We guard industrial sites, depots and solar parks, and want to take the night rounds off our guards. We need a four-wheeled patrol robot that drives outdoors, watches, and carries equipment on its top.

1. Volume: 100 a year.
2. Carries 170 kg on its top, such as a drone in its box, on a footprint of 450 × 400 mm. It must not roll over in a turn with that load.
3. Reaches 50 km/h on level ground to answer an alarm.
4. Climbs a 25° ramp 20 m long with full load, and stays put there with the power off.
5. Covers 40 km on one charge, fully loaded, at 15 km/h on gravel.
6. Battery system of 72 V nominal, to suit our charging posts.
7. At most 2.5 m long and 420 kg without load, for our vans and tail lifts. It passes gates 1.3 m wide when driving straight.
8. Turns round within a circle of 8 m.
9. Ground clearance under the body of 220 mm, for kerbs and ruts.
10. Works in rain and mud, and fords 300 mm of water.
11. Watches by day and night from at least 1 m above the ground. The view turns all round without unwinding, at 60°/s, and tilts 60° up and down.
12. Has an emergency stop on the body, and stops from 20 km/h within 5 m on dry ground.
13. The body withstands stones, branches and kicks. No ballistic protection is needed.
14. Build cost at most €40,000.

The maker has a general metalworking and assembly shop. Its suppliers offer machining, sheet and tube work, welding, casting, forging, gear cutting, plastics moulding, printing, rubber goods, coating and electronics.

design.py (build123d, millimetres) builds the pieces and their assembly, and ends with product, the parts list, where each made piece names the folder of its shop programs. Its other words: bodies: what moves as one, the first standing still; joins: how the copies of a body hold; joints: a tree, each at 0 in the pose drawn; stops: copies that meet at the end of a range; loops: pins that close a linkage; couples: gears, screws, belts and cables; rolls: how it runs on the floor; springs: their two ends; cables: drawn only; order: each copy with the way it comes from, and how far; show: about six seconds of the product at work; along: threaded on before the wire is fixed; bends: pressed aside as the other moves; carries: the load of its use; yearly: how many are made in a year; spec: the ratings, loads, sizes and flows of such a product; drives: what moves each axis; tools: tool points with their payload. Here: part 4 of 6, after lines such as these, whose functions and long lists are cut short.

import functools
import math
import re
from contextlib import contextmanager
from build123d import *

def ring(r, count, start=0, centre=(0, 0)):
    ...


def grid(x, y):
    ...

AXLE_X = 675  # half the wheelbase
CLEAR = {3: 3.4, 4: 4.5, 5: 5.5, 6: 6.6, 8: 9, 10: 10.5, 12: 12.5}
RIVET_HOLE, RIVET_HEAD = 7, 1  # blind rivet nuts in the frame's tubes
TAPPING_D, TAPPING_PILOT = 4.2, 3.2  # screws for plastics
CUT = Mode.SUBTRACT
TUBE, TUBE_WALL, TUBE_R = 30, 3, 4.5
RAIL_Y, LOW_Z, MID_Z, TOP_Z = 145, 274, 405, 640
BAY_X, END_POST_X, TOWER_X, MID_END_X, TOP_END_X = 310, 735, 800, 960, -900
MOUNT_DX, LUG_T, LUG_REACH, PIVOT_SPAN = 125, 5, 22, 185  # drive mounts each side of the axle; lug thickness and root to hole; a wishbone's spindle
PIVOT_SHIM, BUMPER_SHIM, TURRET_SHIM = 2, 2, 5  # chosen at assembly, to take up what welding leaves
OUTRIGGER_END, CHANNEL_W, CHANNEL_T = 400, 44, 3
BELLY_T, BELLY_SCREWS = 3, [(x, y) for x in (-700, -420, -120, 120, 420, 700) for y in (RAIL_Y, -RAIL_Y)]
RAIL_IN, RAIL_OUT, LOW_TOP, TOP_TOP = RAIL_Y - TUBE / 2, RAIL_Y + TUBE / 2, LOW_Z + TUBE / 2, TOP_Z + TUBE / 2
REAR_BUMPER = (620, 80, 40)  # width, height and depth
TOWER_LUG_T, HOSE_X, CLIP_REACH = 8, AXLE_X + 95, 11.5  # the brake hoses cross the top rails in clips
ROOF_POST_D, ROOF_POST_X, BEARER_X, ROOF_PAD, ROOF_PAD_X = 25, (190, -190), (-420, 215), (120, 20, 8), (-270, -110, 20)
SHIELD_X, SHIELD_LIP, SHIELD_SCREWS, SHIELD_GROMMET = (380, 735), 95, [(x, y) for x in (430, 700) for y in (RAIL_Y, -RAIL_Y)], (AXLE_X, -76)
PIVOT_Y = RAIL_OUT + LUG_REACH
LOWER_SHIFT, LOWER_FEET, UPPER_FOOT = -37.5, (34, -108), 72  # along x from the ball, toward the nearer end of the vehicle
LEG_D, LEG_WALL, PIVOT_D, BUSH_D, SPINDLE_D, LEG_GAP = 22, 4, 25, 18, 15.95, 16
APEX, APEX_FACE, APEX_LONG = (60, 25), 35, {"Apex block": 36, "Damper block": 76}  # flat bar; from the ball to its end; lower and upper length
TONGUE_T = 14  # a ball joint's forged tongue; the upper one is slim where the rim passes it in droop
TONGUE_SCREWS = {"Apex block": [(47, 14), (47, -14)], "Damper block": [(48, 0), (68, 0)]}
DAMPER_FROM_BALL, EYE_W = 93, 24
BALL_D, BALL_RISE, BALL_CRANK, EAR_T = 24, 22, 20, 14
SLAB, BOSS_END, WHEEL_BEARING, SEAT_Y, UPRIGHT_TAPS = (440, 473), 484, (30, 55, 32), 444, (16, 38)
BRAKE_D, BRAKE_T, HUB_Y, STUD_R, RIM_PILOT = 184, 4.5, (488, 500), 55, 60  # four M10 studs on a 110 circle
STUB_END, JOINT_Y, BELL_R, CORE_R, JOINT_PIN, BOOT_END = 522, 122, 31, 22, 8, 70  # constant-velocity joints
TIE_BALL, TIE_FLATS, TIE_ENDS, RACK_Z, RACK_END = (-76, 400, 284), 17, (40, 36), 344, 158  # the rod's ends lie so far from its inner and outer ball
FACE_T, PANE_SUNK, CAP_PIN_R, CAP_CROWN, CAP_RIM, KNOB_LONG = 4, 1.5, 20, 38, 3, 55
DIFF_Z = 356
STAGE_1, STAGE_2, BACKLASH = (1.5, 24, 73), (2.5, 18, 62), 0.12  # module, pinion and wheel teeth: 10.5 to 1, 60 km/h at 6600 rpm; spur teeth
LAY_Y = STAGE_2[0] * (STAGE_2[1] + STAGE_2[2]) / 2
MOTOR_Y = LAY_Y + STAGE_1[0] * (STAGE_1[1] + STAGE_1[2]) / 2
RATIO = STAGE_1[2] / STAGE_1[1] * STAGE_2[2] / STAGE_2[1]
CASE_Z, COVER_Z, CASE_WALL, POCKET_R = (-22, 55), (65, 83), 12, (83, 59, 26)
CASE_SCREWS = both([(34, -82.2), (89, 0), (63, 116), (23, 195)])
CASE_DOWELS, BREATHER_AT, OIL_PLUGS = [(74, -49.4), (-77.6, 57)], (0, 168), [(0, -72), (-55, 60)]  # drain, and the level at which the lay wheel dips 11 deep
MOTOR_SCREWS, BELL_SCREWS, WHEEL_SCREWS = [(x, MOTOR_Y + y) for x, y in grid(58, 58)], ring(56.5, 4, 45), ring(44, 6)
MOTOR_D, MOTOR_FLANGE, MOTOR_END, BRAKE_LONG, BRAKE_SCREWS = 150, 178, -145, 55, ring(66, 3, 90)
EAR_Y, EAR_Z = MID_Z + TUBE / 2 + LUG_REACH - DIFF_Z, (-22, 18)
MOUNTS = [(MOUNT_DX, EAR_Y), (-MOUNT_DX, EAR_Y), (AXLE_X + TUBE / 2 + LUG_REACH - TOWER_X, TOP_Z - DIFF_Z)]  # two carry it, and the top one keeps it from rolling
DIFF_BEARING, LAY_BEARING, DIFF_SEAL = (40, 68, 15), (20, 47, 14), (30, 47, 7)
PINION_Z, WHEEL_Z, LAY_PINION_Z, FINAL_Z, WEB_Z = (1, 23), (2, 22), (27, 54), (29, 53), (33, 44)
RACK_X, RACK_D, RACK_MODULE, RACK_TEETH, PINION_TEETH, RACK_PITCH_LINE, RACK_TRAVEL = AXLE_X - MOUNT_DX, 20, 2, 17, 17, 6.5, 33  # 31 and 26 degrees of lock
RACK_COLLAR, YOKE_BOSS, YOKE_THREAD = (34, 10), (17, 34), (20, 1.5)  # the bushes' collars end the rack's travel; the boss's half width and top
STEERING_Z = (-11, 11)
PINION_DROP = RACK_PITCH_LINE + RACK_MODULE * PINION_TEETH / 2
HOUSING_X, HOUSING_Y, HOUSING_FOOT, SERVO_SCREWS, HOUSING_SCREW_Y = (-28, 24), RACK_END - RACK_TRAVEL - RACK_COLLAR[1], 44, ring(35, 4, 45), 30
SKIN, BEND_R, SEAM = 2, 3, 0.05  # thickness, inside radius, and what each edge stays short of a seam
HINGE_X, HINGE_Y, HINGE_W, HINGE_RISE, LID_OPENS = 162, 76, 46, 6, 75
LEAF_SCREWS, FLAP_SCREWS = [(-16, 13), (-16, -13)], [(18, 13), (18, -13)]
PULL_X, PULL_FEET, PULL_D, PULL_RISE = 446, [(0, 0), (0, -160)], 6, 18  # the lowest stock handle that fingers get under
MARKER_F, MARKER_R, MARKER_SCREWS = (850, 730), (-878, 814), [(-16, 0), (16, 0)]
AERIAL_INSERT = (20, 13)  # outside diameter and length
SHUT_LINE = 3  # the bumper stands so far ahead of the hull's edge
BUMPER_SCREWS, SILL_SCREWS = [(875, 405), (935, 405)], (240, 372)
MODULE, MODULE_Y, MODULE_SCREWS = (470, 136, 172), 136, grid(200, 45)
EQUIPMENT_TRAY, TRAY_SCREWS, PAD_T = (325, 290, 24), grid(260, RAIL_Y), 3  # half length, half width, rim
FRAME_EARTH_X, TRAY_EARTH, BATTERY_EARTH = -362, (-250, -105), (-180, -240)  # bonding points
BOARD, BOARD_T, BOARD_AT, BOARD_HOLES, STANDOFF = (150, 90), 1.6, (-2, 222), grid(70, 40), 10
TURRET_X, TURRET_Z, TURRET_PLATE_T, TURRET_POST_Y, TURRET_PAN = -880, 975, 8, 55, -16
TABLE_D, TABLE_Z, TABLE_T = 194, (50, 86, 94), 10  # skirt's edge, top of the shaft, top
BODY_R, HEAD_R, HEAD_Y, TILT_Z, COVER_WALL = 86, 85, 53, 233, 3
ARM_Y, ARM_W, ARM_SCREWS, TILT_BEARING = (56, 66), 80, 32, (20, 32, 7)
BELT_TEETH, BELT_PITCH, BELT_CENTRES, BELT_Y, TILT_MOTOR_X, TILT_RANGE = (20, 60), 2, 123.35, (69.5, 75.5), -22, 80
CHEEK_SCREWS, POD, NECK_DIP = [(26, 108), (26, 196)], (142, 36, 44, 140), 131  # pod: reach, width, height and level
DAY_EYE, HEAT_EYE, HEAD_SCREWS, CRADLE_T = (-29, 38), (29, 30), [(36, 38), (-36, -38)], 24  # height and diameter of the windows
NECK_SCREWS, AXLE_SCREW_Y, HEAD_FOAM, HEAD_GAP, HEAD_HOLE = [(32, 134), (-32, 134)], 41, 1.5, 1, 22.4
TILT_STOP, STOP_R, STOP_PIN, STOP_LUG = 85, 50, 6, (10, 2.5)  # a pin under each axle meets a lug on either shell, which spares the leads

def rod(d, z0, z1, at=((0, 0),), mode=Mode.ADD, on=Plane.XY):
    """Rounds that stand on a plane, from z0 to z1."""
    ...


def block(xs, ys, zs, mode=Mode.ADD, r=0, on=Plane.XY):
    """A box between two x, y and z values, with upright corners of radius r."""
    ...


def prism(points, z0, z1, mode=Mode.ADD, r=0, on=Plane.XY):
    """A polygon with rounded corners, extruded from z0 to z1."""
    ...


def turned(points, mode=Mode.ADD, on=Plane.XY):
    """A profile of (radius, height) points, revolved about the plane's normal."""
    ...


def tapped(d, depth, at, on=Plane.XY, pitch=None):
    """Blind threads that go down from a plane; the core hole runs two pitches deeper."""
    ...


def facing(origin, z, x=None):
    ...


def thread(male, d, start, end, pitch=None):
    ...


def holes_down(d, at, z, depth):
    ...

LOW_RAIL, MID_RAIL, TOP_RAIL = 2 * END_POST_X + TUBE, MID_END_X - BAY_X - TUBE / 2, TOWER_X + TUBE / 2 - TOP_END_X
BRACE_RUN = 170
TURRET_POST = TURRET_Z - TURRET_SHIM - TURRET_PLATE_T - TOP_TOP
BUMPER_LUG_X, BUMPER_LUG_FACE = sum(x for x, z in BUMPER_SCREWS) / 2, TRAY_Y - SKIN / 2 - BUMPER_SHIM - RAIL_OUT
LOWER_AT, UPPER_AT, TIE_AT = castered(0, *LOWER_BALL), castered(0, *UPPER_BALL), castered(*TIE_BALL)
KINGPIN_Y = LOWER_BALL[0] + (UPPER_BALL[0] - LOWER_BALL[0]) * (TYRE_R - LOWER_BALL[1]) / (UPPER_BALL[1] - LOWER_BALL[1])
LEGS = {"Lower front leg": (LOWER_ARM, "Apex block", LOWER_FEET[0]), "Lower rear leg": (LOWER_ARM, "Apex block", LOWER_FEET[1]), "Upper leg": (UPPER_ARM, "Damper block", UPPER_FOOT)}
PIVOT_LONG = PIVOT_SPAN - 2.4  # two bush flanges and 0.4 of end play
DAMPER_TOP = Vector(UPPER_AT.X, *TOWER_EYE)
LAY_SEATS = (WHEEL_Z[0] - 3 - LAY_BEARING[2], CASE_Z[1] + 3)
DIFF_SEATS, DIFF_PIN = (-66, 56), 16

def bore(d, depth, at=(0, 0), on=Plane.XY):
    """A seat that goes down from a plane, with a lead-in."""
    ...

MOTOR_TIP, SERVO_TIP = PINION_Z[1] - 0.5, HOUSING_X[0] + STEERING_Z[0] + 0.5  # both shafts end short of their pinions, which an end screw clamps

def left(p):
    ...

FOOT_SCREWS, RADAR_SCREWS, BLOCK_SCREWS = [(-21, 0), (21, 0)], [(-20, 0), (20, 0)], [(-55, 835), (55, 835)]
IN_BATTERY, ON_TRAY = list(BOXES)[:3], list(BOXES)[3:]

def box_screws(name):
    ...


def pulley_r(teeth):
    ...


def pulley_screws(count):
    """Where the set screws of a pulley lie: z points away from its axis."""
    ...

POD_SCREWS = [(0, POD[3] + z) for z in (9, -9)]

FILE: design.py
def make_side_pod():
    """The forked lug on a cheek."""
    reach, wide, high, level = POD
    side = Plane.XZ.shift_origin((0, 0, level))
    with BuildPart() as pod:
        prism(grid(wide / 2, high / 2), BODY_R - 8, BODY_R + 6, r=4, on=side)
        prism(grid(wide / 2 - 5, high / 2 - 4), BODY_R, reach - 28, r=5, on=side)
        prism(grid(wide / 2, high / 2), reach - 30, reach, r=6, on=side)
        block((-wide, wide), (-reach, 14 - reach), (level - 4, level + 4), CUT)
        prism(grid(wide / 2 - 8, high / 2 - 7), BODY_R + 14, reach - 17, CUT, 3, side)
        prism(grid(wide / 2 - 9, 4), 0, BODY_R + 14, CUT, 3, side)
        rod(TAPPING_PILOT, 0, BODY_R + 14, POD_SCREWS, CUT, Plane.XZ)
        rod(2 * BODY_R, TABLE_Z[2], TILT_Z, mode=CUT)
    return pod.part


def make_neck_cover():
    """Two of these close the yoke under the head, from the front and from the back."""
    valley, half, arm, (x, z) = 68, ARM_Y[0] - 1.2, ARM_Y[0] - 0.1, NECK_SCREWS[0]
    with BuildPart() as neck:
        for wall, mode in ((0, Mode.ADD), (COVER_WALL, CUT)):
            with BuildPart(mode=mode):
                rod(2 * (BODY_R - wall), TABLE_Z[2], NECK_DIP + 40)
                block((0.1 - wall, 100), (-half - wall, half + wall), (0, 400), Mode.INTERSECT)
                rod(2 * (valley + wall), -100, 100, [(0, NECK_DIP + valley)], CUT, Plane.YZ)
        with BuildPart():
            for s in (1, -1):
                block((x - 5, x + 5), (s * (arm - 18), s * arm), (z - 5, NECK_DIP + 40))
            rod(2 * valley + 1, -100, 100, [(0, NECK_DIP + valley)], CUT, Plane.YZ)
        for s in (1, -1):
            rod(TAPPING_PILOT, s * (arm - 15), s * arm, [(x, z)], CUT, Plane.XZ)
    return neck.part


def make_head_cradle():
    """The plate in the middle of the head; x is the line of sight."""
    with BuildPart() as cradle:
        prism(grid(48, 58), -CRADLE_T / 2, CRADLE_T / 2, r=8, on=Plane.YZ)
        for z, d in (DAY_EYE, HEAT_EYE):
            rod(d + 0.5, -CRADLE_T, CRADLE_T, [(0, z)], CUT, Plane.YZ)
            tapped(3, 8, [(y, z) for y in (d / 2 + 6, -d / 2 - 6)], Plane.YZ.offset(CRADLE_T / 2))
        block((-34, 34), (-7, 7), (-CRADLE_T, CRADLE_T), CUT, 6, Plane.YZ)  # the leads come out of the axle here
        rod(CLEAR[4], -CRADLE_T, CRADLE_T, HEAD_SCREWS, CUT, Plane.YZ)
        for way in (1, -1):
            bore(18, 22, on=facing((0, way * 48, 0), (0, way, 0)))
            rod(CLEAR[3], 0, CRADLE_T, [(way * AXLE_SCREW_Y, 0)], CUT, Plane.YZ)
    return cradle.part


def head_half():
    Sphere(HEAD_R)
    block((HEAD_GAP / 2, 100), (-HEAD_Y, HEAD_Y), (-100, 100), Mode.INTERSECT)
    with BuildPart(mode=Mode.PRIVATE) as room:
        Sphere(HEAD_R - COVER_WALL)
        block((-1, 100), (COVER_WALL - HEAD_Y, HEAD_Y - COVER_WALL), (-100, 100), Mode.INTERSECT)
    add(room.part, mode=CUT)
    rod(HEAD_HOLE, -60, 60, mode=CUT, on=Plane.XZ)
    lug_angle = TILT_STOP - 90 + 2 * math.degrees(math.asin((STOP_PIN + STOP_LUG[0]) / 4 / STOP_R))
    for s in (1, -1):
        rod(STOP_LUG[0], s * HEAD_Y, s * (HEAD_Y + STOP_LUG[1]), ring(STOP_R, 1, lug_angle), on=Plane.XZ)


def make_head_gasket():
    """Lies between the two shells, from one axle to the other; x is across the head."""
    with BuildPart() as gasket:
        with BuildSketch():
            Circle(HEAD_R)
            Rectangle(2 * HEAD_Y, HEAD_R, align=(Align.CENTER, Align.MIN), mode=Mode.INTERSECT)
            with BuildSketch(mode=CUT):
                Circle(HEAD_R - COVER_WALL)
                Rectangle(2 * (HEAD_Y - COVER_WALL), 2 * HEAD_R, mode=Mode.INTERSECT)
            Rectangle(2 * HEAD_R, HEAD_HOLE + 0.6, mode=CUT)
        extrude(amount=HEAD_FOAM)
    return gasket.part


def make_axle_grommet():
    bore_r, waist, inside = TILT_BEARING[0] / 2 - 0.2, HEAD_HOLE / 2 + 0.1, HEAD_Y - COVER_WALL
    with BuildPart() as grommet:
        turned([(bore_r, inside - 1.5), (13, inside - 1.5), (13, inside), (waist, inside), (waist, HEAD_Y), (13, HEAD_Y), (13, HEAD_Y + 1.5), (bore_r, HEAD_Y + 1.5)])
    return grommet.part


def eye_depth(z, d):
    return math.sqrt(HEAD_R ** 2 - (abs(z) + d / 2) ** 2) - 2


def make_head_front():
    with BuildPart() as shell:
        head_half()
        with BuildPart():
            rod(10, CRADLE_T / 2, HEAD_R, HEAD_SCREWS, on=Plane.YZ)
            Sphere(HEAD_R - 1, mode=Mode.INTERSECT)
        rod(TAPPING_PILOT, CRADLE_T / 2, CRADLE_T / 2 + 16, HEAD_SCREWS, CUT, Plane.YZ)
        for z, d in (DAY_EYE, HEAT_EYE):
            with BuildPart():
                rod(d + 5, eye_depth(z, d) - 3, HEAD_R, [(0, z)], on=Plane.YZ)
                Sphere(HEAD_R - 1, mode=Mode.INTERSECT)
            rod(d, eye_depth(z, d), HEAD_R, [(0, z)], CUT, Plane.YZ)
            rod(d - 5, 0, HEAD_R, [(0, z)], CUT, Plane.YZ)
    return shell.part


def make_head_back():
    holes = [(-y, z) for y, z in HEAD_SCREWS]
    with BuildPart() as shell:
        head_half()
        with BuildPart():
            rod(14, CRADLE_T / 2, HEAD_R, holes, on=Plane.YZ)
            Sphere(HEAD_R - 1, mode=Mode.INTERSECT)
        rod(9, CRADLE_T / 2 + 3, HEAD_R, holes, CUT, Plane.YZ)
        rod(CLEAR[4], 0, HEAD_R, holes, CUT, Plane.YZ)
    return shell.part


def head_camera(eye, back):
    z, d = eye
    with BuildPart() as camera:
        rod(d, -back, eye_depth(z, d) - CRADLE_T / 2 - 6)
        prism(grid(d / 2 + 10, 8), 0, 3, r=3)
        rod(CLEAR[3], 0, 3, [(d / 2 + 6, 0), (-d / 2 - 6, 0)], CUT)
    return camera.part


def make_day_camera():
    return head_camera(DAY_EYE, 62)


def make_thermal_camera():
    return head_camera(HEAT_EYE, 40)


def head_window(eye):
    with BuildPart() as pane:
        rod(eye[1] - 0.3, 0, 2)
    return pane.part


def make_day_window():
    return head_window(DAY_EYE)


def make_thermal_window():
    return head_window(HEAT_EYE)


# ---- Parts list

PIECES = {}
STEEL, STRONG, SHEET, PLATE, NYLON = "mild steel S235", "structural steel S355", "aluminium 5052-H32", "aluminium 6061-T6", "PA12"
GREY, DARK, BLACK = "#6f7173 paint", "#3a3b3d paint", "#1b1b1c paint"


def made(material, finish, *names, **more):
    for name in names:
        PIECES[name] = {"folder": re.sub(r"\W+", "_", name.lower()), "material": material, "finish": finish, **more}


def bought(name, sold_as, grams, finish, material="steel", **more):
    PIECES[name] = {"bought": sold_as, "grams": grams, "finish": finish, "material": material, **more}


def standard(name, sold_as):
    PIECES[name] = {"bought": sold_as}
    return name


def cap(d, length):
    return standard(f"Cap screw M{d}x{length}", f"ISO4762 M{d}x{length}")


def bolt(d, length):
    return standard(f"Bolt M{d}x{length}", f"ISO4017 M{d}x{length}")


def tapping(length):
    return standard(f"Tapping screw {length}", f"TAPPING {TAPPING_D}x{length}")


def lock_nut(d):
    high, collar = {6: (5.2, 1.8), 8: (6.8, 2.4), 10: (8.4, 3), 12: (10.8, 3.6)}[d]
    return standard(f"Lock nut M{d}", f"ISO7040 M{d}")


def clinch(d):
    return standard(f"Clinch nut M{d}", f"CLINCH M{d}")


def grub(d, length):
    return standard(f"Set screw M{d}x{length}", f"ISO4026 M{d}x{length}")


def bearing(code, sizes, grams=None):
    """The inner and the outer ring of a ball bearing."""
    names = [f"Bearing {code} inner", f"Bearing {code} outer"]
    for name, outer in zip(names, (False, True)):
        if grams:
            bought(name, f"sealed ball bearing {code}, {sizes[0]} x {sizes[1]} x {sizes[2]}", grams * (0.65 if outer else 0.35), "steel", "bearing steel 100Cr6")
        else:
            standard(name, f"BEARING {code}")
    return names

made(STRONG, BLACK, "Low rail", "Mid rail", "Top rail", "Cross tube", "Bay post", "End post", "Tower post", "Turret post", "Brace", "Roof bearer")
made(STEEL, BLACK, "Cross bar", "Outrigger", "Rack bearer", "Rear bumper", "Pivot tube")
made(STRONG, BLACK, "Lower front leg", "Lower rear leg", "Upper leg", "Pivot lug", "Tower lug")
made(PLATE, "aluminium", "Roof post")
made(STEEL, BLACK, "Toe post", threads=[thread(False, 12, (0, -12.5, RACK_Z - LOW_TOP), (0, 12.5, RACK_Z - LOW_TOP))])
made(STEEL, BLACK, "Bumper lug", "Turret plate")
made(STRONG, BLACK, "Apex block", "Clamp ring")
made(STRONG, BLACK, "Damper block", threads=holes_down(10, TONGUE_SCREWS["Damper block"], -TONGUE_T / 2, APEX[1]))
made("phosphor bronze", "bronze", "Rack bush")
made(SHEET, DARK, "Belly plate")
made("steel C45", "zinc steel", "Pivot spindle", "Tie rod")
made("aluminium 7075-T6", "black anodised aluminium", "Upright", "Steering arm")
made("alloy steel 42CrMo4", "blackened steel", "Wheel hub")
made("stainless steel 420", "steel", "Brake disc")
made("spring steel", BLACK, "Coil spring")
made(SHEET, BLACK, "Inner rim half", "Outer rim half")
made("ASA", "#c9cbcd paint", "Wheel face")
made("ASA", "#3a3b3d plastic", "Wheel cap")
made("case-hardening steel 16MnCr5", "steel", "Motor pinion", "Lay wheel", "Layshaft", "Final wheel", "Steering pinion")
made("alloy steel 42CrMo4", "steel", "Steering rack")
made("rubber EPDM", "black rubber", "Roof pad", "Service gasket")
made(SHEET, "aluminium", "Splash shield", "Bumper shim", "Turret shim")
made(PLATE, "black anodised aluminium", "Gear case", "Gear cover", "Differential bell")
made(PLATE, "black anodised aluminium", "Steering housing", threads=[thread(False, YOKE_THREAD[0], (0, 0, YOKE_BOSS[1]), (0, 0, YOKE_BOSS[1] - 16), YOKE_THREAD[1])])

bought("Tyre", "6-ply ATV tyre 20 x 7-10 with tube, mud tread, 165 kg at 1.5 bar, 80 km/h", 5600, "#29292a rubber", "rubber NR")
bought("Tyre valve", "rubber-covered valve of the inner tube, for an 8.5 mm hole", 6, "black rubber", "rubber NR")
standard("Clinch stud", "STUD M6x20")
bought("Cap knob", "six-lobe screw M6 x 55 with locking patch, red anodised", 28, "#c8323a anodised aluminium", "aluminium", threads=[thread(True, 6, (0, 0, -KNOB_LONG), (0, 0, 20 - KNOB_LONG))])
bought("Pivot bush", "flanged plain bush 16 x 18 x 17, flange 24, plastic", 1.6, "dark grey plastic", "filled pa6 with solid lubricant")
ROD_END, AXIAL_JOINT = "cranked tie rod end, shank M12, stud M12, 28 degrees of swing, with dust cap", "axial ball joint M12, 40 degrees of swing"
UPPER_JOINT, LOWER_JOINT = (f"bolt-on suspension ball joint, forged tongue with two {holes}, stud M12, 28 degrees of swing, with dust cap" for holes in ("10.5 holes", "M10 threads"))
bought("Ball joint socket", ROD_END, 120, "blackened steel", threads=[thread(True, 12, (20, 0, 0), (TIE_ENDS[1] + 20, 0, 0))])
bought("Upper ball socket", UPPER_JOINT, 310, "blackened steel")
bought("Lower ball socket", LOWER_JOINT, 310, "blackened steel", threads=holes_down(10, TONGUE_SCREWS["Apex block"], -TONGUE_T / 2, -TONGUE_T))
for name, sold_as in (("Ball joint stud", ROD_END), ("Upper ball stud", UPPER_JOINT), ("Lower ball stud", LOWER_JOINT)):
    bought(name, sold_as, 95, "zinc steel", threads=[thread(True, 12, (0, 0, 2 - BALL_RISE - EAR_T), (0, 0, -16 - BALL_RISE - EAR_T))])
bought("Rack bellows", "steering rack bellows 34 to 28, with a garter spring in its small end", 20, "black rubber", "rubber CR")
bought("Bellows clip", "stainless ear clip 36, 7 x 0.6", 5, "steel", "stainless steel 304")
RACK_YOKE = "sprung rack yoke for a 20 mm rack, 500 N, with sealed adjusting plug M20 x 1.5"
bought("Yoke plug", RACK_YOKE, 25, "zinc steel", threads=[thread(True, YOKE_THREAD[0], (0, 0, YOKE_BOSS[1]), (0, 0, YOKE_BOSS[1] - 12), YOKE_THREAD[1])])
bought("Yoke pad", RACK_YOKE, 12, "black plastic", "acetal (POM)")
bought("Axial joint socket", AXIAL_JOINT, 110, "blackened steel", threads=[thread(True, 12, (0, 0, RACK_END - PIVOT_Y), (0, 0, RACK_END - PIVOT_Y - 18))])
bought("Axial joint stud", AXIAL_JOINT, 70, "zinc steel", threads=[thread(True, 12, (0, 0, 24), (0, 0, 60))])
standard("Washer M10", "ISO7089 M10")
standard("Jam nut M12", "ISO4035 M12")
DAMPER = "coil-over shock absorber 260 mm, 10 mm eyes, 58 mm stroke, with end stops"
bought("Damper body", DAMPER, 750, "blackened steel", threads=[thread(True, 40, (0, 0, 21), (0, 0, 70), 1.5)])
bought("Damper rod", DAMPER, 420, "chrome")
bought("Spring seat", "threaded spring seat M40 x 1.5 for a coil-over", 40, "black anodised aluminium", "aluminium", threads=[thread(False, 40, (0, 0, -8), (0, 0, 4), 1.5)])
bought("Bump stop", "slit bump stop for a 12.5 mm damper rod", 9, "yellow rubber", "rubber NR")
bought("Circlip", "internal circlip DIN 472, 55 x 2", 8, "blackened steel", "spring steel", flexible=True)
bought("Brake caliper", "hydraulic brake caliper, 30 mm piston, M10 x 1 port", 850, BLACK, "aluminium")
bought("Axle nut", "prevailing-torque flange nut M16 x 1.5", 45, "zinc steel", threads=[thread(False, 16, (0, 0, 0), (0, 0, 16), 1.5)])
HALF_SHAFT = "plunging half-shaft with two booted constant-velocity joints, 47 degrees, 350 N m, ISO 14 splines 6 x 18 x 22"
for name, grams in (("Inner joint bell", 480), ("Joint cage", 35), ("Shaft tube", 720), ("Shaft bar", 720)):
    bought(name, HALF_SHAFT, grams, "blackened steel", "alloy steel 42CrMo4")
for name, grams in (("Joint boot", 35), ("Plunge boot", 15)):
    bought(name, HALF_SHAFT, grams, "black rubber", "rubber CR")
bought("Outer joint bell", HALF_SHAFT, 540, "blackened steel", "alloy steel 42CrMo4",
       threads=[thread(True, 16, (0, 0, HUB_Y[1] - KINGPIN_Y - 2), (0, 0, STUB_END - KINGPIN_Y), 1.5), *holes_down(6, [(0, 0)], STUB_END - KINGPIN_Y, 16)])
MOTOR = "permanent-magnet traction motor 72 V 4.5 kW, 15 N m rated, 60 N m peak, 6600 rpm, with encoder and thermistor, IP67"
bought("Traction motor", MOTOR, 10500, DARK, "aluminium", threads=holes_down(6, BRAKE_SCREWS, MOTOR_END, -12))
bought("Traction rotor", MOTOR, 3800, "steel", threads=holes_down(6, [(0, 0)], MOTOR_TIP, 16))
PARKING_BRAKE = "enclosed spring-applied holding brake for traction motors, 64 N m, 24 V 46 W, 7000 rpm, with hand release, IP67"
bought("Parking brake", PARKING_BRAKE, 4900, "blackened steel")
bought("Parking brake disc", PARKING_BRAKE, 420, "black linings")
DIFFERENTIAL = "bevel planetary differential gearbox, 700 N m, splined outputs"
bought("Differential carrier", DIFFERENTIAL, 3300, "cast iron", "ductile iron", threads=holes_down(8, WHEEL_SCREWS, WEB_Z[0], 10))
bought("Differential output", DIFFERENTIAL, 450, "steel")
bought("Output seal", "rotary shaft seal 30 x 47 x 7, type AS, nbr", 12, "black rubber", "rubber NBR")
bought("Breather", "membrane breather and filler plug M10", 12, "brass", "brass", threads=[thread(True, 10, (0, 0, 0), (0, 0, -9))])
bought("Oil plug", "magnetic oil plug M10 x 1.5 with captive sealing ring", 14, "zinc steel", threads=[thread(True, 10, (0, 0, 0), (0, 0, -9))])
bought("Hose clip", "coated steel loop clip for a 6 mm brake hose, M5", 5, "zinc steel")
bought("Rivet nut", "blind rivet nut M5, flat head, sheet 3-5.5, steel", 2.21, "zinc steel", "zinc steel", threads=holes_down(5, [(0, 0)], -9, 5.5))
standard("Button screw", "ISO7380 M5x20")
bought("Mount bush", "rubber-metal bush 10 x 24 x 44", 70, "black rubber")
for name, size, grams in (("Motor key", "6 x 6 x 18", 4.7), ("Layshaft key", "8 x 7 x 18", 7.1), ("Servo key", "5 x 5 x 18", 3.3)):
    bought(name, f"key DIN 6885 A {size}", grams, "steel", "steel C45")
SERVO = "servo motor 24 V 400 W with 20:1 planetary gearbox and absolute encoder, 23 N m, IP67"
bought("Steering servo", SERVO, 2650, BLACK, "aluminium")
bought("Steering servo shaft", SERVO, 100, "steel", threads=holes_down(5, [(0, 0)], SERVO_TIP, -12.5))
bought("Motor end washer", "large or penny washer M6, 25 x 1.5, zinc steel", 5.4, "zinc steel")
bought("Servo end washer", "large or penny washer M5, 20 x 1.2, zinc steel", 2.75, "zinc steel")
standard("Dowel 6x20", "ISO2338 6x20")
standard("Dowel 6x12", "ISO2338 6x12")
standard("Cover screw", "ISO7380 M5x12")
bought("Wide washer M5", "large or penny washer M5, 20 x 1.2, zinc steel", 2.75, "zinc steel")
bought("Wide washer M8", "large washer M8, 24 x 2, zinc steel", 6.2, "zinc steel")

sides = lambda *names: [f"{name} {side}" for name in names for side in ("right", "left")]
made(SHEET, GREY, *sides("Side panel", "Side closer", "Fender", "Lamp panel", "Quarter", "Front flare", "Rear flare", "Hood side", "Hood fillet", "Tail side"))
made(SHEET, GREY, "Sill", "Side undercut", "Front arch", "Rear arch", "Brow", "Roof deck", "Turret deck", "Tail cap", "Tail slope", "Rear panel", "Hood", "Nose panel", "Lamp shelf", "Hood lid", "Roof rail", "Service cover")
made(SHEET, BLACK, *sides("Front liner", "Rear liner"), "Front light bezel", "Rear light bezel", "Stop pad")
made(STEEL, "#57595b paint", *sides("Bumper cheek"), "Bumper corner", "Bumper", "Nose tray", "Skid plate")
made(SHEET, "aluminium", "Battery tray", "Battery side", "Battery rim", "Battery cover", "Equipment tray")
made("rubber EPDM", "black rubber", "Battery gasket", "Tray pad")
made("foam", "black rubber", "Lid gasket", "Controller gasket")
made("acrylic", "#18b8f0 plastic", "Front light lens", "Rear light lens")
made("acrylic", "#a8eef8 plastic", "Lidar window")
made("acrylic", "#1668c4 plastic", "Radar cover")
made("ABS", GREY, "Grille")
made(NYLON, DARK, *sides("Corner recess", "Camera mount", "Whip foot", "Fan duct"), "Disc foot", "Controller cover", "Radar pod", "Lidar wedge")
made(NYLON, GREY, "Camera block", "Bumper guard")
made("ASA", GREY, "Vent cowl")
made("FR4", "green", "Controller board")

HINGE, LATCH = "stainless offset friction hinge 46 mm, 4 N m, tapped M4", "stainless wing turn latch with friction spring, tapped M4"
bought("Hinge leaf", HINGE, 35, "stainless steel", "stainless steel 304", threads=holes_down(4, LEAF_SCREWS, -2, HINGE_RISE - 2))
bought("Hinge flap", HINGE, 30, "stainless steel", "stainless steel 304", threads=holes_down(4, FLAP_SCREWS, 2, 4))
bought("Latch post", LATCH, 8, "stainless steel", "stainless steel 304", threads=holes_down(4, [(0, 0)], 0, -8))
bought("Latch wing", LATCH, 24, "stainless steel", "stainless steel 304")
bought("Lid pull", "stainless bow handle 6 mm, 160 centres, tapped M3", 40, DARK, "stainless steel 304", threads=holes_down(3, PULL_FEET, 0, -6))
bought("Low head screw", "ultra-low head screw M4 x 6", 1, "stainless steel", "stainless steel 304", threads=[thread(True, 4, (0, 0, 0), (0, 0, -6))])
bought("LED bar", "sealed LED bar 24 V 4 W, 330 mm", 45, "white plastic", "pc")
M12_STUD = lambda long: [thread(True, 12, (0, 0, 0), (0, 0, -long), 1)]
bought("Running lamp", "LED running lamp 24 V 1 W, 12 mm", 10, "#9a9da0 plastic", "pc")
bought("Grommet", "grommet for a 10 mm hole in 2 mm sheet", 0.5, "black rubber", "rubber EPDM")
bought("Loom grommet", "grommet for a 50 mm hole in 2 mm sheet", 6, "black rubber", "rubber EPDM")
bought("Panel nut", "panel nut M12 x 1", 4, "nickel", "brass", threads=[thread(False, 12, (0, 0, 0), (0, 0, 4), 1)])
SPOTLIGHT, CAMERA, MARKER, AERIAL, STOP = "LED spotlight 24 V 20 W, 56 mm, IP67", "bullet camera 12 V 3 W with infrared lamp, IP67", "amber LED marker lamp 24 V 1 W", "glass-fibre whip aerial with spring base", "short-body 16 mm e-stop switch, 30 mm head, twist release, 2 NC"
bought("Spotlight", SPOTLIGHT, 210, BLACK, "aluminium", threads=M12_STUD(10))
bought("Spotlight lens", SPOTLIGHT, 12, "#e8eaec plastic", "pc")
bought("Nose camera", "sealed road camera 12 V 2 W", 70, DARK, "aluminium")
bought("Fender camera", CAMERA, 260, DARK, "aluminium")
bought("Fender camera lens", CAMERA, 3, "#e0303a plastic", "pc")
bought("Marker base", MARKER, 25, "black plastic", "pc", threads=holes_down(4, MARKER_SCREWS, 0, -7))
bought("Marker lens", MARKER, 12, "#e6c832 plastic", "pc")
bought("Aerial insert", "knurled brass insert M16 x 1.5, 20 x 13", 12, "brass", "brass", threads=[thread(False, 16, (0, 0, 0), (0, 0, -AERIAL_INSERT[1]), 1.5)])
bought("Whip base", AERIAL, 160, "#d8282c paint", threads=[thread(True, 16, (0, 0, 0), (0, 0, -12), 1.5)])
bought("Whip", AERIAL, 150, "#2a2c30 plastic", "glass fibre")
bought("Disc aerial", "satellite positioning aerial 140 mm, hollow M16 stud", 380, "white plastic", "asa", threads=[thread(True, 16, (0, 0, 0), (0, 0, -12), 1.5)])
bought("Puck aerial", "low cellular and heading aerial 84 mm", 90, "#d8dadc plastic", "asa", threads=M12_STUD(10))
bought("Corner radar", "77 GHz corner radar 12 V 4 W, IP67", 90, "black plastic", "pbt", threads=holes_down(4, RADAR_SCREWS, 0, -8))
bought("Lidar", "solid-state lidar 12 V 15 W, 120 x 25 degrees, IP67", 750, BLACK, "aluminium")
bought("Stop mushroom", STOP, 6, "red plastic", "pa6")
for name, nut_name, sold_as, d, pitch, grams in (("Stop switch", "Stop nut", STOP, 16, 1, 10), ("Charge socket", "Charge socket nut", "charge socket 100 V 40 A with pilot contact and cap, IP67", 40, 1.5, 160),
                                                 ("Service switch", "Service switch nut", "battery service disconnect 100 V 300 A, IP67", 22, 1.5, 240),
                                                 ("Controller socket", "Controller socket nut", "keyed panel socket M32, 26 ways of 13 A, with sealing ring, IP67", 32, 1.5, 60)):
    bought(name, sold_as, grams, "black plastic", "pa6", threads=[thread(True, d, (0, 0, 0), (0, 0, -10), pitch)])
    bought(nut_name, sold_as, 4, "black plastic", "pa6", threads=[thread(False, d, (0, 0, 0), (0, 0, 4), pitch)])
BATTERY_CONNECTORS = {"Plus connector": ("sealed battery connector 100 V 300 A for 50 mm2, M25, key A", "red plastic"), "Minus connector": ("sealed battery connector 100 V 300 A for 50 mm2, M25, key B", "black plastic"),
                      "Signal connector": ("sealed signal socket, 8 ways, M25", "grey plastic")}
for name, (sold_as, finish) in BATTERY_CONNECTORS.items():
    bought(name, sold_as, 70, finish, "pa6", threads=[thread(True, 25, (0, 0, 0), (0, 0, -10), 1.5)])
for name, sold_as in (("Key switch", "22 mm key switch 24 V, off and on, IP67"), ("Reset button", "22 mm push button 24 V, 1 NO, IP67")):
    bought(name, sold_as, 45, "black plastic", "pa6", threads=[thread(True, 22, (0, 0, 0), (0, 0, -10), 1.5)])
for name, d in (("Battery gland nut", 25), ("Switch nut", 22)):
    bought(name, f"panel nut M{d} x 1.5", 4, "black plastic", "pa6", threads=[thread(False, d, (0, 0, 0), (0, 0, 4), 1.5)])
bought("Battery vent", "membrane vent M12 x 1 with sealing ring, IP68", 5, "black plastic", "pa6", threads=M12_STUD(10))
BONDED_SEAL = "bonded seal M6, 6.7 x 11 x 1, nitrile, 400 bar"
bought("Bonded seal ring", BONDED_SEAL, 0.32, "zinc steel", "zinc steel")
bought("Bonded seal lip", BONDED_SEAL, 0.023, "black rubber", "rubber NBR")
bought("Fan", "fan 24 V 2 W, 60 x 15, with filter, IP68", 50, "black plastic", "pbt")
bought("Battery module", "lithium iron phosphate module 38.4 V 80 Ah, 12 cells, with thermistors", 23000, "#2b5f9e plastic", "aluminium", threads=holes_down(6, MODULE_SCREWS, 0, -14))
for name, sold_as, grams, finish in (
        ("Contactor", "main contactor 100 V 300 A with precharge relay and mirror contact, 24 V 5 W coil", 650, "black plastic"), ("Main fuse", "fuse 200 A 125 V in its holder", 220, "black plastic"),
        ("Battery manager", "battery management and protection board, 24 cells, CAN", 450, "aluminium"),
        ("Inverter", "traction inverter 72 V, phases 80 A rated and 250 A peak, supply limited to 110 A, CAN, safe torque off, IP67", 2400, "aluminium"),
        ("Computer", "rugged navigation computer 24 V 60 W with Ethernet switch, IP67", 2600, DARK),
        ("Radio", "mesh and cellular radio 12 V 15 W, 5 km, IP67", 480, DARK), ("Inertial unit", "inertial and satellite navigation unit 12 V 3 W, IP67", 180, "#c8281e paint"),
        ("Converter 24 V", "isolated converter 72 V to 24 V 1000 W, IP67", 1200, "aluminium"), ("Converter 12 V", "converter 24 V to 12 V 150 W with fused outputs, IP67", 520, "aluminium"),
        ("Steering drive", "two-axis servo drive 24 V, 25 A rated and 60 A peak, CAN, safe torque off, IP67", 450, DARK),
        ("Brake actuator", "electric brake actuator 24 V 150 W with two-circuit master cylinder, CAN and wired stop input, IP67", 3400, "aluminium"),
        ("Back-up battery", "lithium iron phosphate buffer battery 24 V 5 Ah with charger, protection, thermistor, key input and fused outputs, IP67", 1800, "black plastic"),
        ("Safety relay", "two-channel safety relay 24 V with sockets for two stop buttons in series, cross-fault check, monitored reset, instant and delayed force-guided contacts 8 A, in an IP67 case", 450, "yellow plastic"),
        ("Power box", "power distribution box 100 V with two 125 A fuses, one of 50 A and one of 25 A, charge relay and insulation monitor, IP67", 1300, "black plastic")):
    bought(name, sold_as, grams, finish, "aluminium", **({"threads": holes_down(6, box_screws(name), 0, -14)} if name in IN_BATTERY else {}))
standard("Standoff", f"STANDOFF M3x{STANDOFF}")

made(PLATE, "black anodised aluminium", "Pan housing", "Pan cap", "Pan shaft", "Yoke arm", "Head cradle")
made(PLATE, DARK, "Turntable")
made("stainless steel 303", "steel", "Tilt axle")
made("foam", "black rubber", "Ring gasket", "Head gasket")
made(NYLON, DARK, "Sensor ring")
made("ASA", "#58595b paint", "Turret cheek")
made(NYLON, "#58595b paint", "Side pod", "Neck cover", "Head front", "Head back")
PAN_MOTOR = "direct-drive torque motor kit 24 V, 85 x 23, bore 51, 2.4 N m, Hall sensors"
bought("Pan stator", PAN_MOTOR, 464, "copper", "laminated silicon steel")
bought("Pan rotor", PAN_MOTOR, 191, "nickel", "steel ring with neodymium magnets")
bought("Pan seal", "rotary shaft seal 50 x 62 x 5, nbr", 9, "black rubber", "rubber NBR")
bought("Pan encoder ring", "magnetic encoder ring 68, bore 50, absolute 18 bit", 55, "blackened steel")
bought("Tilt encoder ring", "magnetic encoder ring 32, bore 15, absolute 16 bit", 18, "blackened steel")
bought("Encoder reader", "potted magnetic encoder read head, 5 V, IP67", 6, "black plastic", "pa6")
SLIP_RING = "capsule slip ring 22 mm, 12 ways of 5 A and gigabit Ethernet"
bought("Slip ring", SLIP_RING, 45, "black plastic", "pa6")
bought("Slip ring rotor", SLIP_RING, 15, "black plastic", "pa6")
bought("Ring camera", "sealed wide-angle camera module 12 V 1 W", 35, "#4a4e58 plastic", "aluminium")
TILT_MOTOR = "sealed 28 mm motor with planetary gearbox, 24 V, 60 rpm, 0.6 N m, IP67"
bought("Tilt motor", TILT_MOTOR, 190, "steel", threads=holes_down(3, ring(11, 2, 0), 0, 5))
bought("Tilt motor shaft", TILT_MOTOR, 10, "steel")
for name, teeth, bore_d, screw_d, count, grams in (("Motor pulley", BELT_TEETH[0], 6, 3, 1, 3), ("Axle pulley", BELT_TEETH[1], 15, 4, 2, 24)):
    bought(name, f"hubless timing pulley GT2, {teeth} teeth, bore {bore_d}, tapped for set screws", grams, "aluminium", "aluminium",
           threads=[thread(False, screw_d, *(tuple(plane.offset(r).origin) for r in (bore_d / 2, pulley_r(teeth)))) for plane in pulley_screws(count)])
bought("Axle grommet", "grommet for a 20 mm shaft in a 3 mm wall", 1, "black rubber", "rubber EPDM")
bought("Lead seal", "flanged cable seal for a 16 mm hole and a 4 mm lead, IP67", 2.4, "black rubber", "rubber EPDM")
standard("Washer M3", "ISO7089 M3")
bought("Tilt belt", "timing belt GT2, 328 x 6", 3, "black rubber", "rubber CR")
bought("Turret drive", "potted servo drive 24 V 5 A with Ethernet switch, IP67", 60, "blue anodised aluminium", "aluminium")
bought("Day camera", "zoom camera block 1080p, 12 V 4 W", 230, "black plastic", "aluminium")
bought("Thermal camera", "thermal camera core 640 x 512, 12 V 2 W", 110, "black plastic", "aluminium")
bought("Day window", "coated sapphire window 38 x 2", 9, "#2c3038 glass", "glass")
bought("Thermal window", "germanium window 30 x 2", 8, "#2c3038 glass", "glass")


# ---- Assembly: every copy is placed, joined and given its step in the order of work

PLACES, BODIES, JOINS, ORDER = {}, {"chassis": []}, [], []
JOINTS, LOOPS, COUPLES, DRIVES, STOPS, BENDS, SPRINGS, CABLES = [], [], [], [], [], [], [], []
steps = [ORDER]
HERE = Location()
UP, DOWN, AHEAD, BACK, LEFT, RIGHT = (Vector(v) for v in ((0, 0, 1), (0, 0, -1), (1, 0, 0), (-1, 0, 0), (0, 1, 0), (0, -1, 0)))


def xyz(v):
    return [round(c, 6) + 0.0 for c in Vector(v)]


def point(frame, p=(0, 0, 0)):
    return (frame * Pos(*p)).position


def along(frame, v=(0, 0, 1)):
    return point(frame, v) - frame.position


def seat(origin, z, x=None):
    return facing(origin, z, x).location


def put(name, at, body="chassis"):
    PLACES.setdefault(name, []).append(at)
    copy = f"{name}-{len(PLACES[name])}"
    BODIES.setdefault(body, []).append(copy)
    return copy


def step(what, way, travel=80, **more):
    steps[-1].append({"put": list(what), "from": xyz(Vector(way).normalized()), "travel": travel, **more} if steps[-1] else {"put": list(what)})


def fit(name, at=HERE, body="chassis", way=None, travel=80):
    """Places one copy, or a list of them, and brings it in along its own z unless told otherwise."""
    many = isinstance(at, list)
    new = [put(name, a, body) for a in (at if many else [at])]
    step(new, way if way is not None else along(at[0] if many else at), travel)
    return new if many else new[0]


def fit_unit(parts, way, travel=80):
    """The parts (name, place, body) of one bought unit go in together."""
    new = [put(*part) for part in parts]
    step(new, way, travel)
    return new


def screws(name, frame, at, z=0, body="chassis", travel=60):
    return fit(name, [frame * Pos(x, y, z) for x, y in at], body, travel=travel)


def join(how, copy, *others):
    JOINS.extend([copy, other, how] for other in others)


@contextmanager
def bench(name):
    """What is fitted inside is built aside, and goes in later as "@name"."""
    steps.append([])
    yield
    group = steps.pop()
    steps[-1].append({"group": name, "steps": group})


def joint(name, kind, on, moves, at, axis, limits=None, **more):
    JOINTS.append({"name": name, "type": kind, "on": on, "moves": moves, "at": xyz(at), "axis": xyz(Vector(axis).normalized()), **({"range": limits} if limits else {}), **more})


def copies(name, shape):
    return [at * shape for at in PLACES[name]]


ENDS, SIDES = {"front": 1, "rear": -1}, {"left": 1, "right": -1}


def fixed(how, name, at, to, body="chassis", way=None, travel=80):
    """Fits one copy and joins it to one or several that are there."""
    copy = fit(name, at, body, way, travel)
    join(how, copy, *([to] if isinstance(to, str) else to))
    return copy


def bring(group, way, travel=200, **more):
    step([f"@{group}"], way, travel, **more)


def bring_by(names, *moves):
    """Brings parts in by several straight moves, listed from their place outward."""
    steps[-1].append({"put": list(names), "path": [xyz(move) for move in moves]})


def fit_bearing(rings, at, inner_body, outer_body="chassis", way=None):
    return fit_unit([(rings[0], at, inner_body), (rings[1], at, outer_body)], along(at) if way is None else way)


def through_bolt(middle, way, grip, length, body="chassis", then=()):
    bring_by([put(bolt(10, length), seat(middle + way * (grip / 2), way), body)], way * (length + 2), *then)
    bring_by([put(lock_nut(10), seat(middle - way * (grip / 2), -way), body)], way * -22, *then)


def lug_pair(name, root, way, gap, to, body="chassis", thick=LUG_T):
    for side in (AHEAD, BACK):
        fixed("weld", name, seat(root + side * ((gap + thick) / 2), AHEAD, way), to, body, way, 40)


def under(plane, deep=SKIN):
    """The inside of a panel, looking inward."""
    return plane.location * Pos(Z=-deep) * Rot(Y=180)


def flipped(at):
    return [(-x, y) for x, y in at]


def opposite(frame, thick=None):
    """The place on the left for what lies in this frame on the right; a flat piece of the given thickness is turned over."""
    origin, x, z = left(point(frame, (0, 0, thick or 0))), left(along(frame, (1, 0, 0))), left(along(frame))
    return seat(origin, z if thick is None else -z, x)


def on_side(s, frame, thick=None):
    return frame if s < 0 else opposite(frame, thick)


# The frame is welded in a jig


def cross_tube(x, z, to):
    return fixed("weld", "Cross tube", seat((x, -RAIL_IN, z), LEFT, UP), to, way=UP, travel=40)


def upright_tube(name, x, y, z, to):
    return fixed("weld", name, Pos(x, y, z), to)


LOW_RAILS, MID_RAILS, TOP_RAILS, POSTS = {}, {}, {}, {}
LOW_RAILS[-1] = fit("Low rail", seat((-LOW_RAIL / 2, -RAIL_Y, LOW_Z), AHEAD, DOWN))
low_cross = [cross_tube(x, LOW_Z, LOW_RAILS[-1]) for x in (BAY_X, -BAY_X, -RACK_X)]
low_cross += [fixed("weld", "Cross bar", Pos(x, 0, LOW_Z - TUBE / 2), LOW_RAILS[-1]) for x in (END_POST_X, -END_POST_X)]
low_cross.append(fixed("weld", "Rack bearer", Pos(RACK_X, -RAIL_IN, LOW_TOP), LOW_RAILS[-1]))
LOW_RAILS[1] = fixed("weld", "Low rail", seat((-LOW_RAIL / 2, RAIL_Y, LOW_Z), AHEAD, DOWN), low_cross, way=LEFT)

for s in SIDES.values():
    for x in (SILL_SCREWS[0], 0, -SILL_SCREWS[0]):
        fixed("weld", "Outrigger", seat((x, s * RAIL_OUT, LOW_TOP), UP, AHEAD * s), LOW_RAILS[s])
    for e in ENDS.values():
        post = upright_tube("Bay post", e * BAY_X, s * RAIL_Y, LOW_TOP, LOW_RAILS[s])
        props = [upright_tube("End post", e * END_POST_X, s * RAIL_Y, LOW_TOP, LOW_RAILS[s])]
        if e < 0:
            props.append(upright_tube("Toe post", -RACK_X, s * (RACK_END - 12.5), LOW_TOP, LOW_RAILS[s]))
        heel = Vector(e * (BAY_X + TUBE / 2), s * RAIL_Y, MID_Z)
        MID_RAILS[e, s] = fixed("weld", "Mid rail", seat(heel, AHEAD * e, UP), [post, *props], way=LEFT * s)
        fixed("weld", "Brace", seat(heel + UP * (TUBE / 2 + BRACE_RUN), AHEAD * e + DOWN, AHEAD * e + UP), [post, MID_RAILS[e, s]], way=LEFT * s)
        POSTS[e, s] = [post, *[upright_tube("Tower post", e * x, s * RAIL_Y, MID_Z + TUBE / 2, MID_RAILS[e, s]) for x in (TOWER_X, RACK_X)]]
    TOP_RAILS[s] = fixed("weld", "Top rail", seat((TOP_END_X, s * RAIL_Y, TOP_Z), AHEAD, UP), POSTS[1, s] + POSTS[-1, s], way=UP)
for e in ENDS.values():
    for x, z, rails, way in (*[(AXLE_X + dx, MID_Z, [MID_RAILS[e, 1], MID_RAILS[e, -1]], UP) for dx in (MOUNT_DX, -MOUNT_DX)], (TOWER_X, TOP_Z, TOP_RAILS.values(), BACK * e)):
        tube = cross_tube(e * x, z, rails)
        for y in (EAR_Z[0] - 2 - LUG_T / 2, EAR_Z[1] + 2 + LUG_T / 2):
            fixed("weld", "Pivot lug", seat(Vector(e * x, e * y, z) + way * (TUBE / 2), LEFT, way), tube, way=way, travel=40)
    for s in SIDES.values():
        for dx, z, rail in ((LOWER_AT.X + LOWER_SHIFT, LOW_Z, LOW_RAILS[s]), (UPPER_AT.X, MID_Z, MID_RAILS[e, s])):
            lug_pair("Pivot lug", Vector(e * (AXLE_X + dx + PIVOT_SHIM / 2), s * RAIL_OUT, z), LEFT * s, PIVOT_SPAN + PIVOT_SHIM, rail)
        lug_pair("Tower lug", Vector(e * (AXLE_X + DAMPER_TOP.X), s * RAIL_OUT, TOP_Z), LEFT * s, EYE_W, TOP_RAILS[s], thick=TOWER_LUG_T)
cross_tube(MID_END_X - TUBE / 2, MID_Z, [MID_RAILS[1, 1], MID_RAILS[1, -1]])
top_cross = [cross_tube(x, TOP_Z, TOP_RAILS.values()) for x in (BAY_X, -BAY_X, TURRET_X)]
turret_posts = [upright_tube("Turret post", TURRET_X, y, TOP_TOP, top_cross[-1]) for y in (TURRET_POST_Y, -TURRET_POST_Y)]
fixed("weld", "Turret plate", Pos(TURRET_X, 0, TOP_TOP + TURRET_POST), turret_posts)
fixed("weld", "Rear bumper", seat((-MID_END_X - CHANNEL_T, -REAR_BUMPER[0] / 2, MID_Z), BACK, UP), [MID_RAILS[-1, 1], MID_RAILS[-1, -1]])
for s in SIDES.values():
    fixed("weld", "Bumper lug", seat((BUMPER_LUG_X + SHUT_LINE, s * RAIL_OUT, MID_Z), LEFT * s, AHEAD), MID_RAILS[1, s])

# From here on, every screw in metal that has no lock nut goes in with medium threadlocker
ROOF_POSTS = grid(ROOF_POST_X[0], RAIL_Y)
fit("Roof post", [Pos(x, y, TOP_TOP) for x, y in ROOF_POSTS])
screws(cap(8, 16), Pos(Z=TOP_TOP) * Rot(Y=180), ROOF_POSTS, TUBE_WALL)
for x, y in BELLY_SCREWS:
    fixed("crimp", "Rivet nut", seat((x, y, LOW_Z - TUBE / 2), DOWN), LOW_RAILS[y / RAIL_Y], travel=20)
FRAME_EARTHS = [(FRAME_EARTH_X, s * RAIL_Y) for s in SIDES.values()]
for x, y in TRAY_SCREWS + grid(HOSE_X + CLIP_REACH, RAIL_Y) + FRAME_EARTHS + SHIELD_SCREWS + flipped(SHIELD_SCREWS):
    fixed("crimp", "Rivet nut", Pos(x, y, TOP_TOP), TOP_RAILS[y / RAIL_Y], travel=20)
screws("Button screw", Pos(Z=TOP_TOP), FRAME_EARTHS, RIVET_HEAD)  # these two nuts are set in bare steel, masked before coating
CLIPS = [seat((e * HOSE_X, s * RAIL_Y, TOP_TOP + RIVET_HEAD), UP, AHEAD * e) for e in ENDS.values() for s in SIDES.values()]
fit("Hose clip", CLIPS)
fit("Button screw", [clip * Pos(CLIP_REACH, 0, 1.6) for clip in CLIPS])


# A drive unit for each axle: motor, two spur stages and a differential

WHEEL_BEARINGS, DIFF_RINGS, LAY_RINGS = bearing("double-row wheel", WHEEL_BEARING, 300), bearing("6008", DIFF_BEARING, 190), bearing("6204", LAY_BEARING)
MOTOR_RATED, MOTOR_PEAK, MOTOR_RPM, GEAR_EFFICIENCY = 15, 60, 6600, 0.94


def drive_unit(end, e):
    unit, outward = seat((e * AXLE_X, 0, DIFF_Z), LEFT * e, BACK * e), LEFT * e
    carrier, lay, rotor = (f"{end} {name}" for name in ("differential", "layshaft", "rotor"))
    outputs = [f"{end} {side} output" for side in list(SIDES)[::e]]
    back = unit * Rot(Y=180)
    lay_axis, motor_axis = unit * Pos(0, LAY_Y), unit * Pos(0, MOTOR_Y)
    lay_turn = lay_axis * Rot(Z=-90)  # a tooth of its pinion points at the final wheel, and a gap of its wheel at the motor
    with bench(f"{end} drive"):
        case = fit("Gear case", unit)
        for at in MOUNTS:
            fixed("press", "Mount bush", unit * Pos(*at), case)
        for x, y in CASE_DOWELS:
            fixed("press", "Dowel 6x20", unit * Pos(x, y, CASE_Z[1] - 12), case)
        bell = fit("Differential bell", unit, way=-outward)
        screws(cap(6, 20), back, flipped(BELL_SCREWS), 10 - CASE_Z[0])
        with bench(f"{end} gear train"):  # each bearing is pressed on by its inner ring, with the shaft on the anvil
            with bench(f"{end} lay gears"):
                shaft = fit("Layshaft", lay_turn, lay)
                fixed("press", "Layshaft key", lay_turn * Pos(8.5, 0, sum(WHEEL_Z) / 2 - 0.5), shaft, lay, DOWN, 20)
                lay_wheel = fixed("press", "Lay wheel", lay_turn, shaft, lay, -outward)
                lay_low, lay_high = (fit_bearing(LAY_RINGS, lay_axis * Pos(Z=z), lay, way=way) for z, way in zip(LAY_SEATS, (-outward, outward)))
            with bench(f"{end} cage"):
                gear_turn = unit * Rot(Z=90 + 180 / STAGE_2[2])
                cage, *suns = fit_unit([("Differential carrier", gear_turn, carrier), ("Differential output", unit, outputs[0]), ("Differential output", back, outputs[1])], outward)
                final = fit("Final wheel", gear_turn, carrier)
                screws(cap(8, 20), gear_turn, WHEEL_SCREWS, WEB_Z[1], carrier)
                diff_low, diff_high = (fit_bearing(DIFF_RINGS, unit * Pos(Z=z), carrier, way=way) for z, way in zip(DIFF_SEATS, (-outward, outward)))
            bring(f"{end} cage", outward)
            bring(f"{end} lay gears", UP)  # into mesh from the side: the final wheel runs between the lay wheel and the upper bearing
        bring(f"{end} gear train", outward)  # case, bell and cover are warmed together to 80 C and closed warm, so the outer rings slide in with no force on the balls
        cover = fit("Gear cover", unit)  # cover, bell and motor go on with liquid gasket; the case takes 0.9 litres of gear oil
        screws(cap(6, 20), unit, CASE_SCREWS, COVER_Z[0])
        fit("Breather", unit * Pos(*BREATHER_AT, COVER_Z[0]))
        screws("Oil plug", unit, OIL_PLUGS, COVER_Z[0])
        for frame, housing in ((unit, cover), (back, bell)):
            fixed("press", "Output seal", frame * Pos(Z=COVER_Z[1] - DIFF_SEAL[2]), housing)
    for (inner, outer), journal, housing in ((lay_low, shaft, case), (lay_high, shaft, cover), (diff_low, cage, bell), (diff_high, cage, cover)):
        join("press", inner, journal)
        join("press", outer, housing)
    bring_by([f"@{end} drive"], UP * 162, BACK * (40 * e), UP * 320)
    grip = EAR_Z[1] - EAR_Z[0] + 4 + 2 * LUG_T
    for x, y in MOUNTS:
        through_bolt(point(unit, (x, y, sum(EAR_Z) / 2)), outward, grip, 70, then=[along(unit, (0.32 * x, 0, 0))] * (y == EAR_Y) + [UP * 300])
    with bench(f"{end} motor"):
        pinion_turn = motor_axis * Rot(Z=-90)
        stator, armature = fit_unit([("Traction motor", motor_axis, "chassis"), ("Traction rotor", pinion_turn, rotor)], outward)
        fixed("press", "Motor key", pinion_turn * Pos(5.5, 0, sum(PINION_Z) / 2), armature, rotor, along(pinion_turn, (1, 0, 0)), 20)
        pinion = fit("Motor pinion", pinion_turn, rotor)
        fit("Motor end washer", pinion_turn * Pos(Z=PINION_Z[1]), rotor)
        fit(cap(6, 16), pinion_turn * Pos(Z=PINION_Z[1] + 1.5), rotor)
    bring(f"{end} motor", -outward, 260)
    screws(cap(8, 20), back, flipped(MOTOR_SCREWS), 10 - CASE_Z[0], travel=140)
    tail = Pos(Z=MOTOR_END) * Rot(Y=180)
    fit_unit([("Parking brake", motor_axis * tail, "chassis"), ("Parking brake disc", pinion_turn * tail, rotor)], -outward)
    screws(cap(6, 65), motor_axis * tail, BRAKE_SCREWS, BRAKE_LONG, travel=70)
    joint(carrier, "hinge", "chassis", carrier, unit.position, LEFT)
    joint(lay, "hinge", "chassis", lay, lay_axis.position, LEFT)
    joint(rotor, "hinge", "chassis", rotor, motor_axis.position, LEFT)
    for output in outputs:
        joint(output, "hinge", "chassis", output, unit.position, LEFT)
    COUPLES.append({"follows": lay, "drive": carrier, "ratio": -STAGE_2[2] / STAGE_2[1], "between": [shaft, final]})
    COUPLES.append({"follows": rotor, "drive": lay, "ratio": -STAGE_1[2] / STAGE_1[1], "between": [pinion, lay_wheel]})
    for output, sun in sorted(zip(outputs, suns), reverse=True):
        COUPLES.append({"follows": carrier, "drive": output, "ratio": 1, "between": [cage, sun], "unit": True})
    gain = RATIO * GEAR_EFFICIENCY
    DRIVES.append({"joint": f"{end} left wheel", "by": [stator, armature], "rated": round(MOTOR_RATED * gain), "peak": round(MOTOR_PEAK * gain), "speed": round(6 * MOTOR_RPM / RATIO), "brake": True})


for end, e in ENDS.items():
    drive_unit(end, e)

# Rack and pinion steering

RACK_FEED = math.radians(RACK_MODULE * PINION_TEETH / 2)  # mm a degree
with bench("steering"):
    housing = fit("Steering housing", Pos(RACK_X, 0, RACK_Z))
    RACK_BUSHES = {s: fixed("press", "Rack bush", seat((RACK_X, s * HOUSING_Y, RACK_Z), LEFT * s, AHEAD), housing) for s in SIDES.values()}
    rack = fit("Steering rack", seat((RACK_X, 0, RACK_Z), LEFT, DOWN), "rack", travel=300)  # greased
    servo = seat((RACK_X + HOUSING_X[0], 0, RACK_Z - PINION_DROP), BACK, UP)
    with bench("steering servo"):
        servo_parts = fit_unit([("Steering servo", servo, "chassis"), ("Steering servo shaft", servo, "steering pinion")], BACK)
        fixed("press", "Servo key", servo * Pos(4, 0, HOUSING_X[0]), servo_parts[1], "steering pinion", UP, 20)
        pinion = fit("Steering pinion", servo * Pos(Z=HOUSING_X[0]), "steering pinion", AHEAD)
        pinion_face = servo * Pos(Z=HOUSING_X[0] + STEERING_Z[0]) * Rot(Y=180)
        fit("Servo end washer", pinion_face, "steering pinion")
        fit(cap(5, 12), pinion_face * Pos(Z=1.2), "steering pinion")
    bring("steering servo", BACK)
    screws(cap(5, 16), servo, SERVO_SCREWS, 8, travel=190)
    fit_unit([(name, Pos(RACK_X, 0, RACK_Z), "chassis") for name in ("Yoke plug", "Yoke pad")], UP, 40)
bring("steering", LEFT, 450)
screws(cap(8, 16), seat((RACK_X, 0, LOW_TOP - CHANNEL_T), DOWN, AHEAD), [(0, HOUSING_SCREW_Y), (0, -HOUSING_SCREW_Y)])
STEER_RANGE = round(RACK_TRAVEL / RACK_FEED, 1)
joint("steer", "hinge", "chassis", "steering pinion", servo.position, BACK, [-STEER_RANGE, STEER_RANGE])
joint("rack", "slide", "chassis", "rack", (RACK_X, 0, RACK_Z), LEFT)
COUPLES.append({"follows": "rack", "drive": "steer", "ratio": RACK_FEED, "between": [rack, pinion]})
DRIVES.append({"joint": "steer", "by": servo_parts, "rated": 23, "peak": 69, "speed": 900})


# Four corners, from the same pieces


def wishbone(body, e, pivot, ball, line, legs, shift):
    """Pivot tube, two legs and the block are welded in a jig and bushed. The spindle goes between its lugs with room to spare."""
    arm, apex = line.normalized(), LEGS[legs[0][0]][1]
    up = (UP - arm * arm.Z).normalized()
    middle, frame = seat(pivot + AHEAD * shift, AHEAD), seat(ball, up, -arm)
    with bench(body):
        tube = fit("Pivot tube", middle, body)
        welded = []
        for name, foot in legs:
            start, end = pivot + AHEAD * foot, pivot + line - arm * (APEX_FACE + APEX_LONG[apex]) + AHEAD * math.copysign(LEG_GAP, foot)
            welded.append(fixed("weld", name, seat(start, (end - start).cross(arm), end - start), tube, body, arm))
        end_block = fixed("weld", apex, frame, welded, body, arm)
        if apex == "Damper block":
            lug_pair("Pivot lug", point(frame, (DAMPER_FROM_BALL, 0, -TONGUE_T / 2)), up, EYE_W, end_block, body)
        for way in (AHEAD, BACK):
            fixed("press", "Pivot bush", seat(middle.position + way * (PIVOT_LONG / 2), way), tube, body)
        fit("Pivot spindle", middle, travel=200)
    outward = LEFT * math.copysign(1, pivot.Y)
    bring(body, outward, 300)
    ends = [seat(middle.position + AHEAD * (k * PIVOT_SPAN / 2), AHEAD * k) for k in (e, -e)]
    fit("Washer M10", ends[0], way=outward, travel=40)
    for end, shim in zip(ends, (PIVOT_SHIM, 0)):
        fit(bolt(10, 25), end * Pos(Z=LUG_T + shim), travel=30)
    return frame
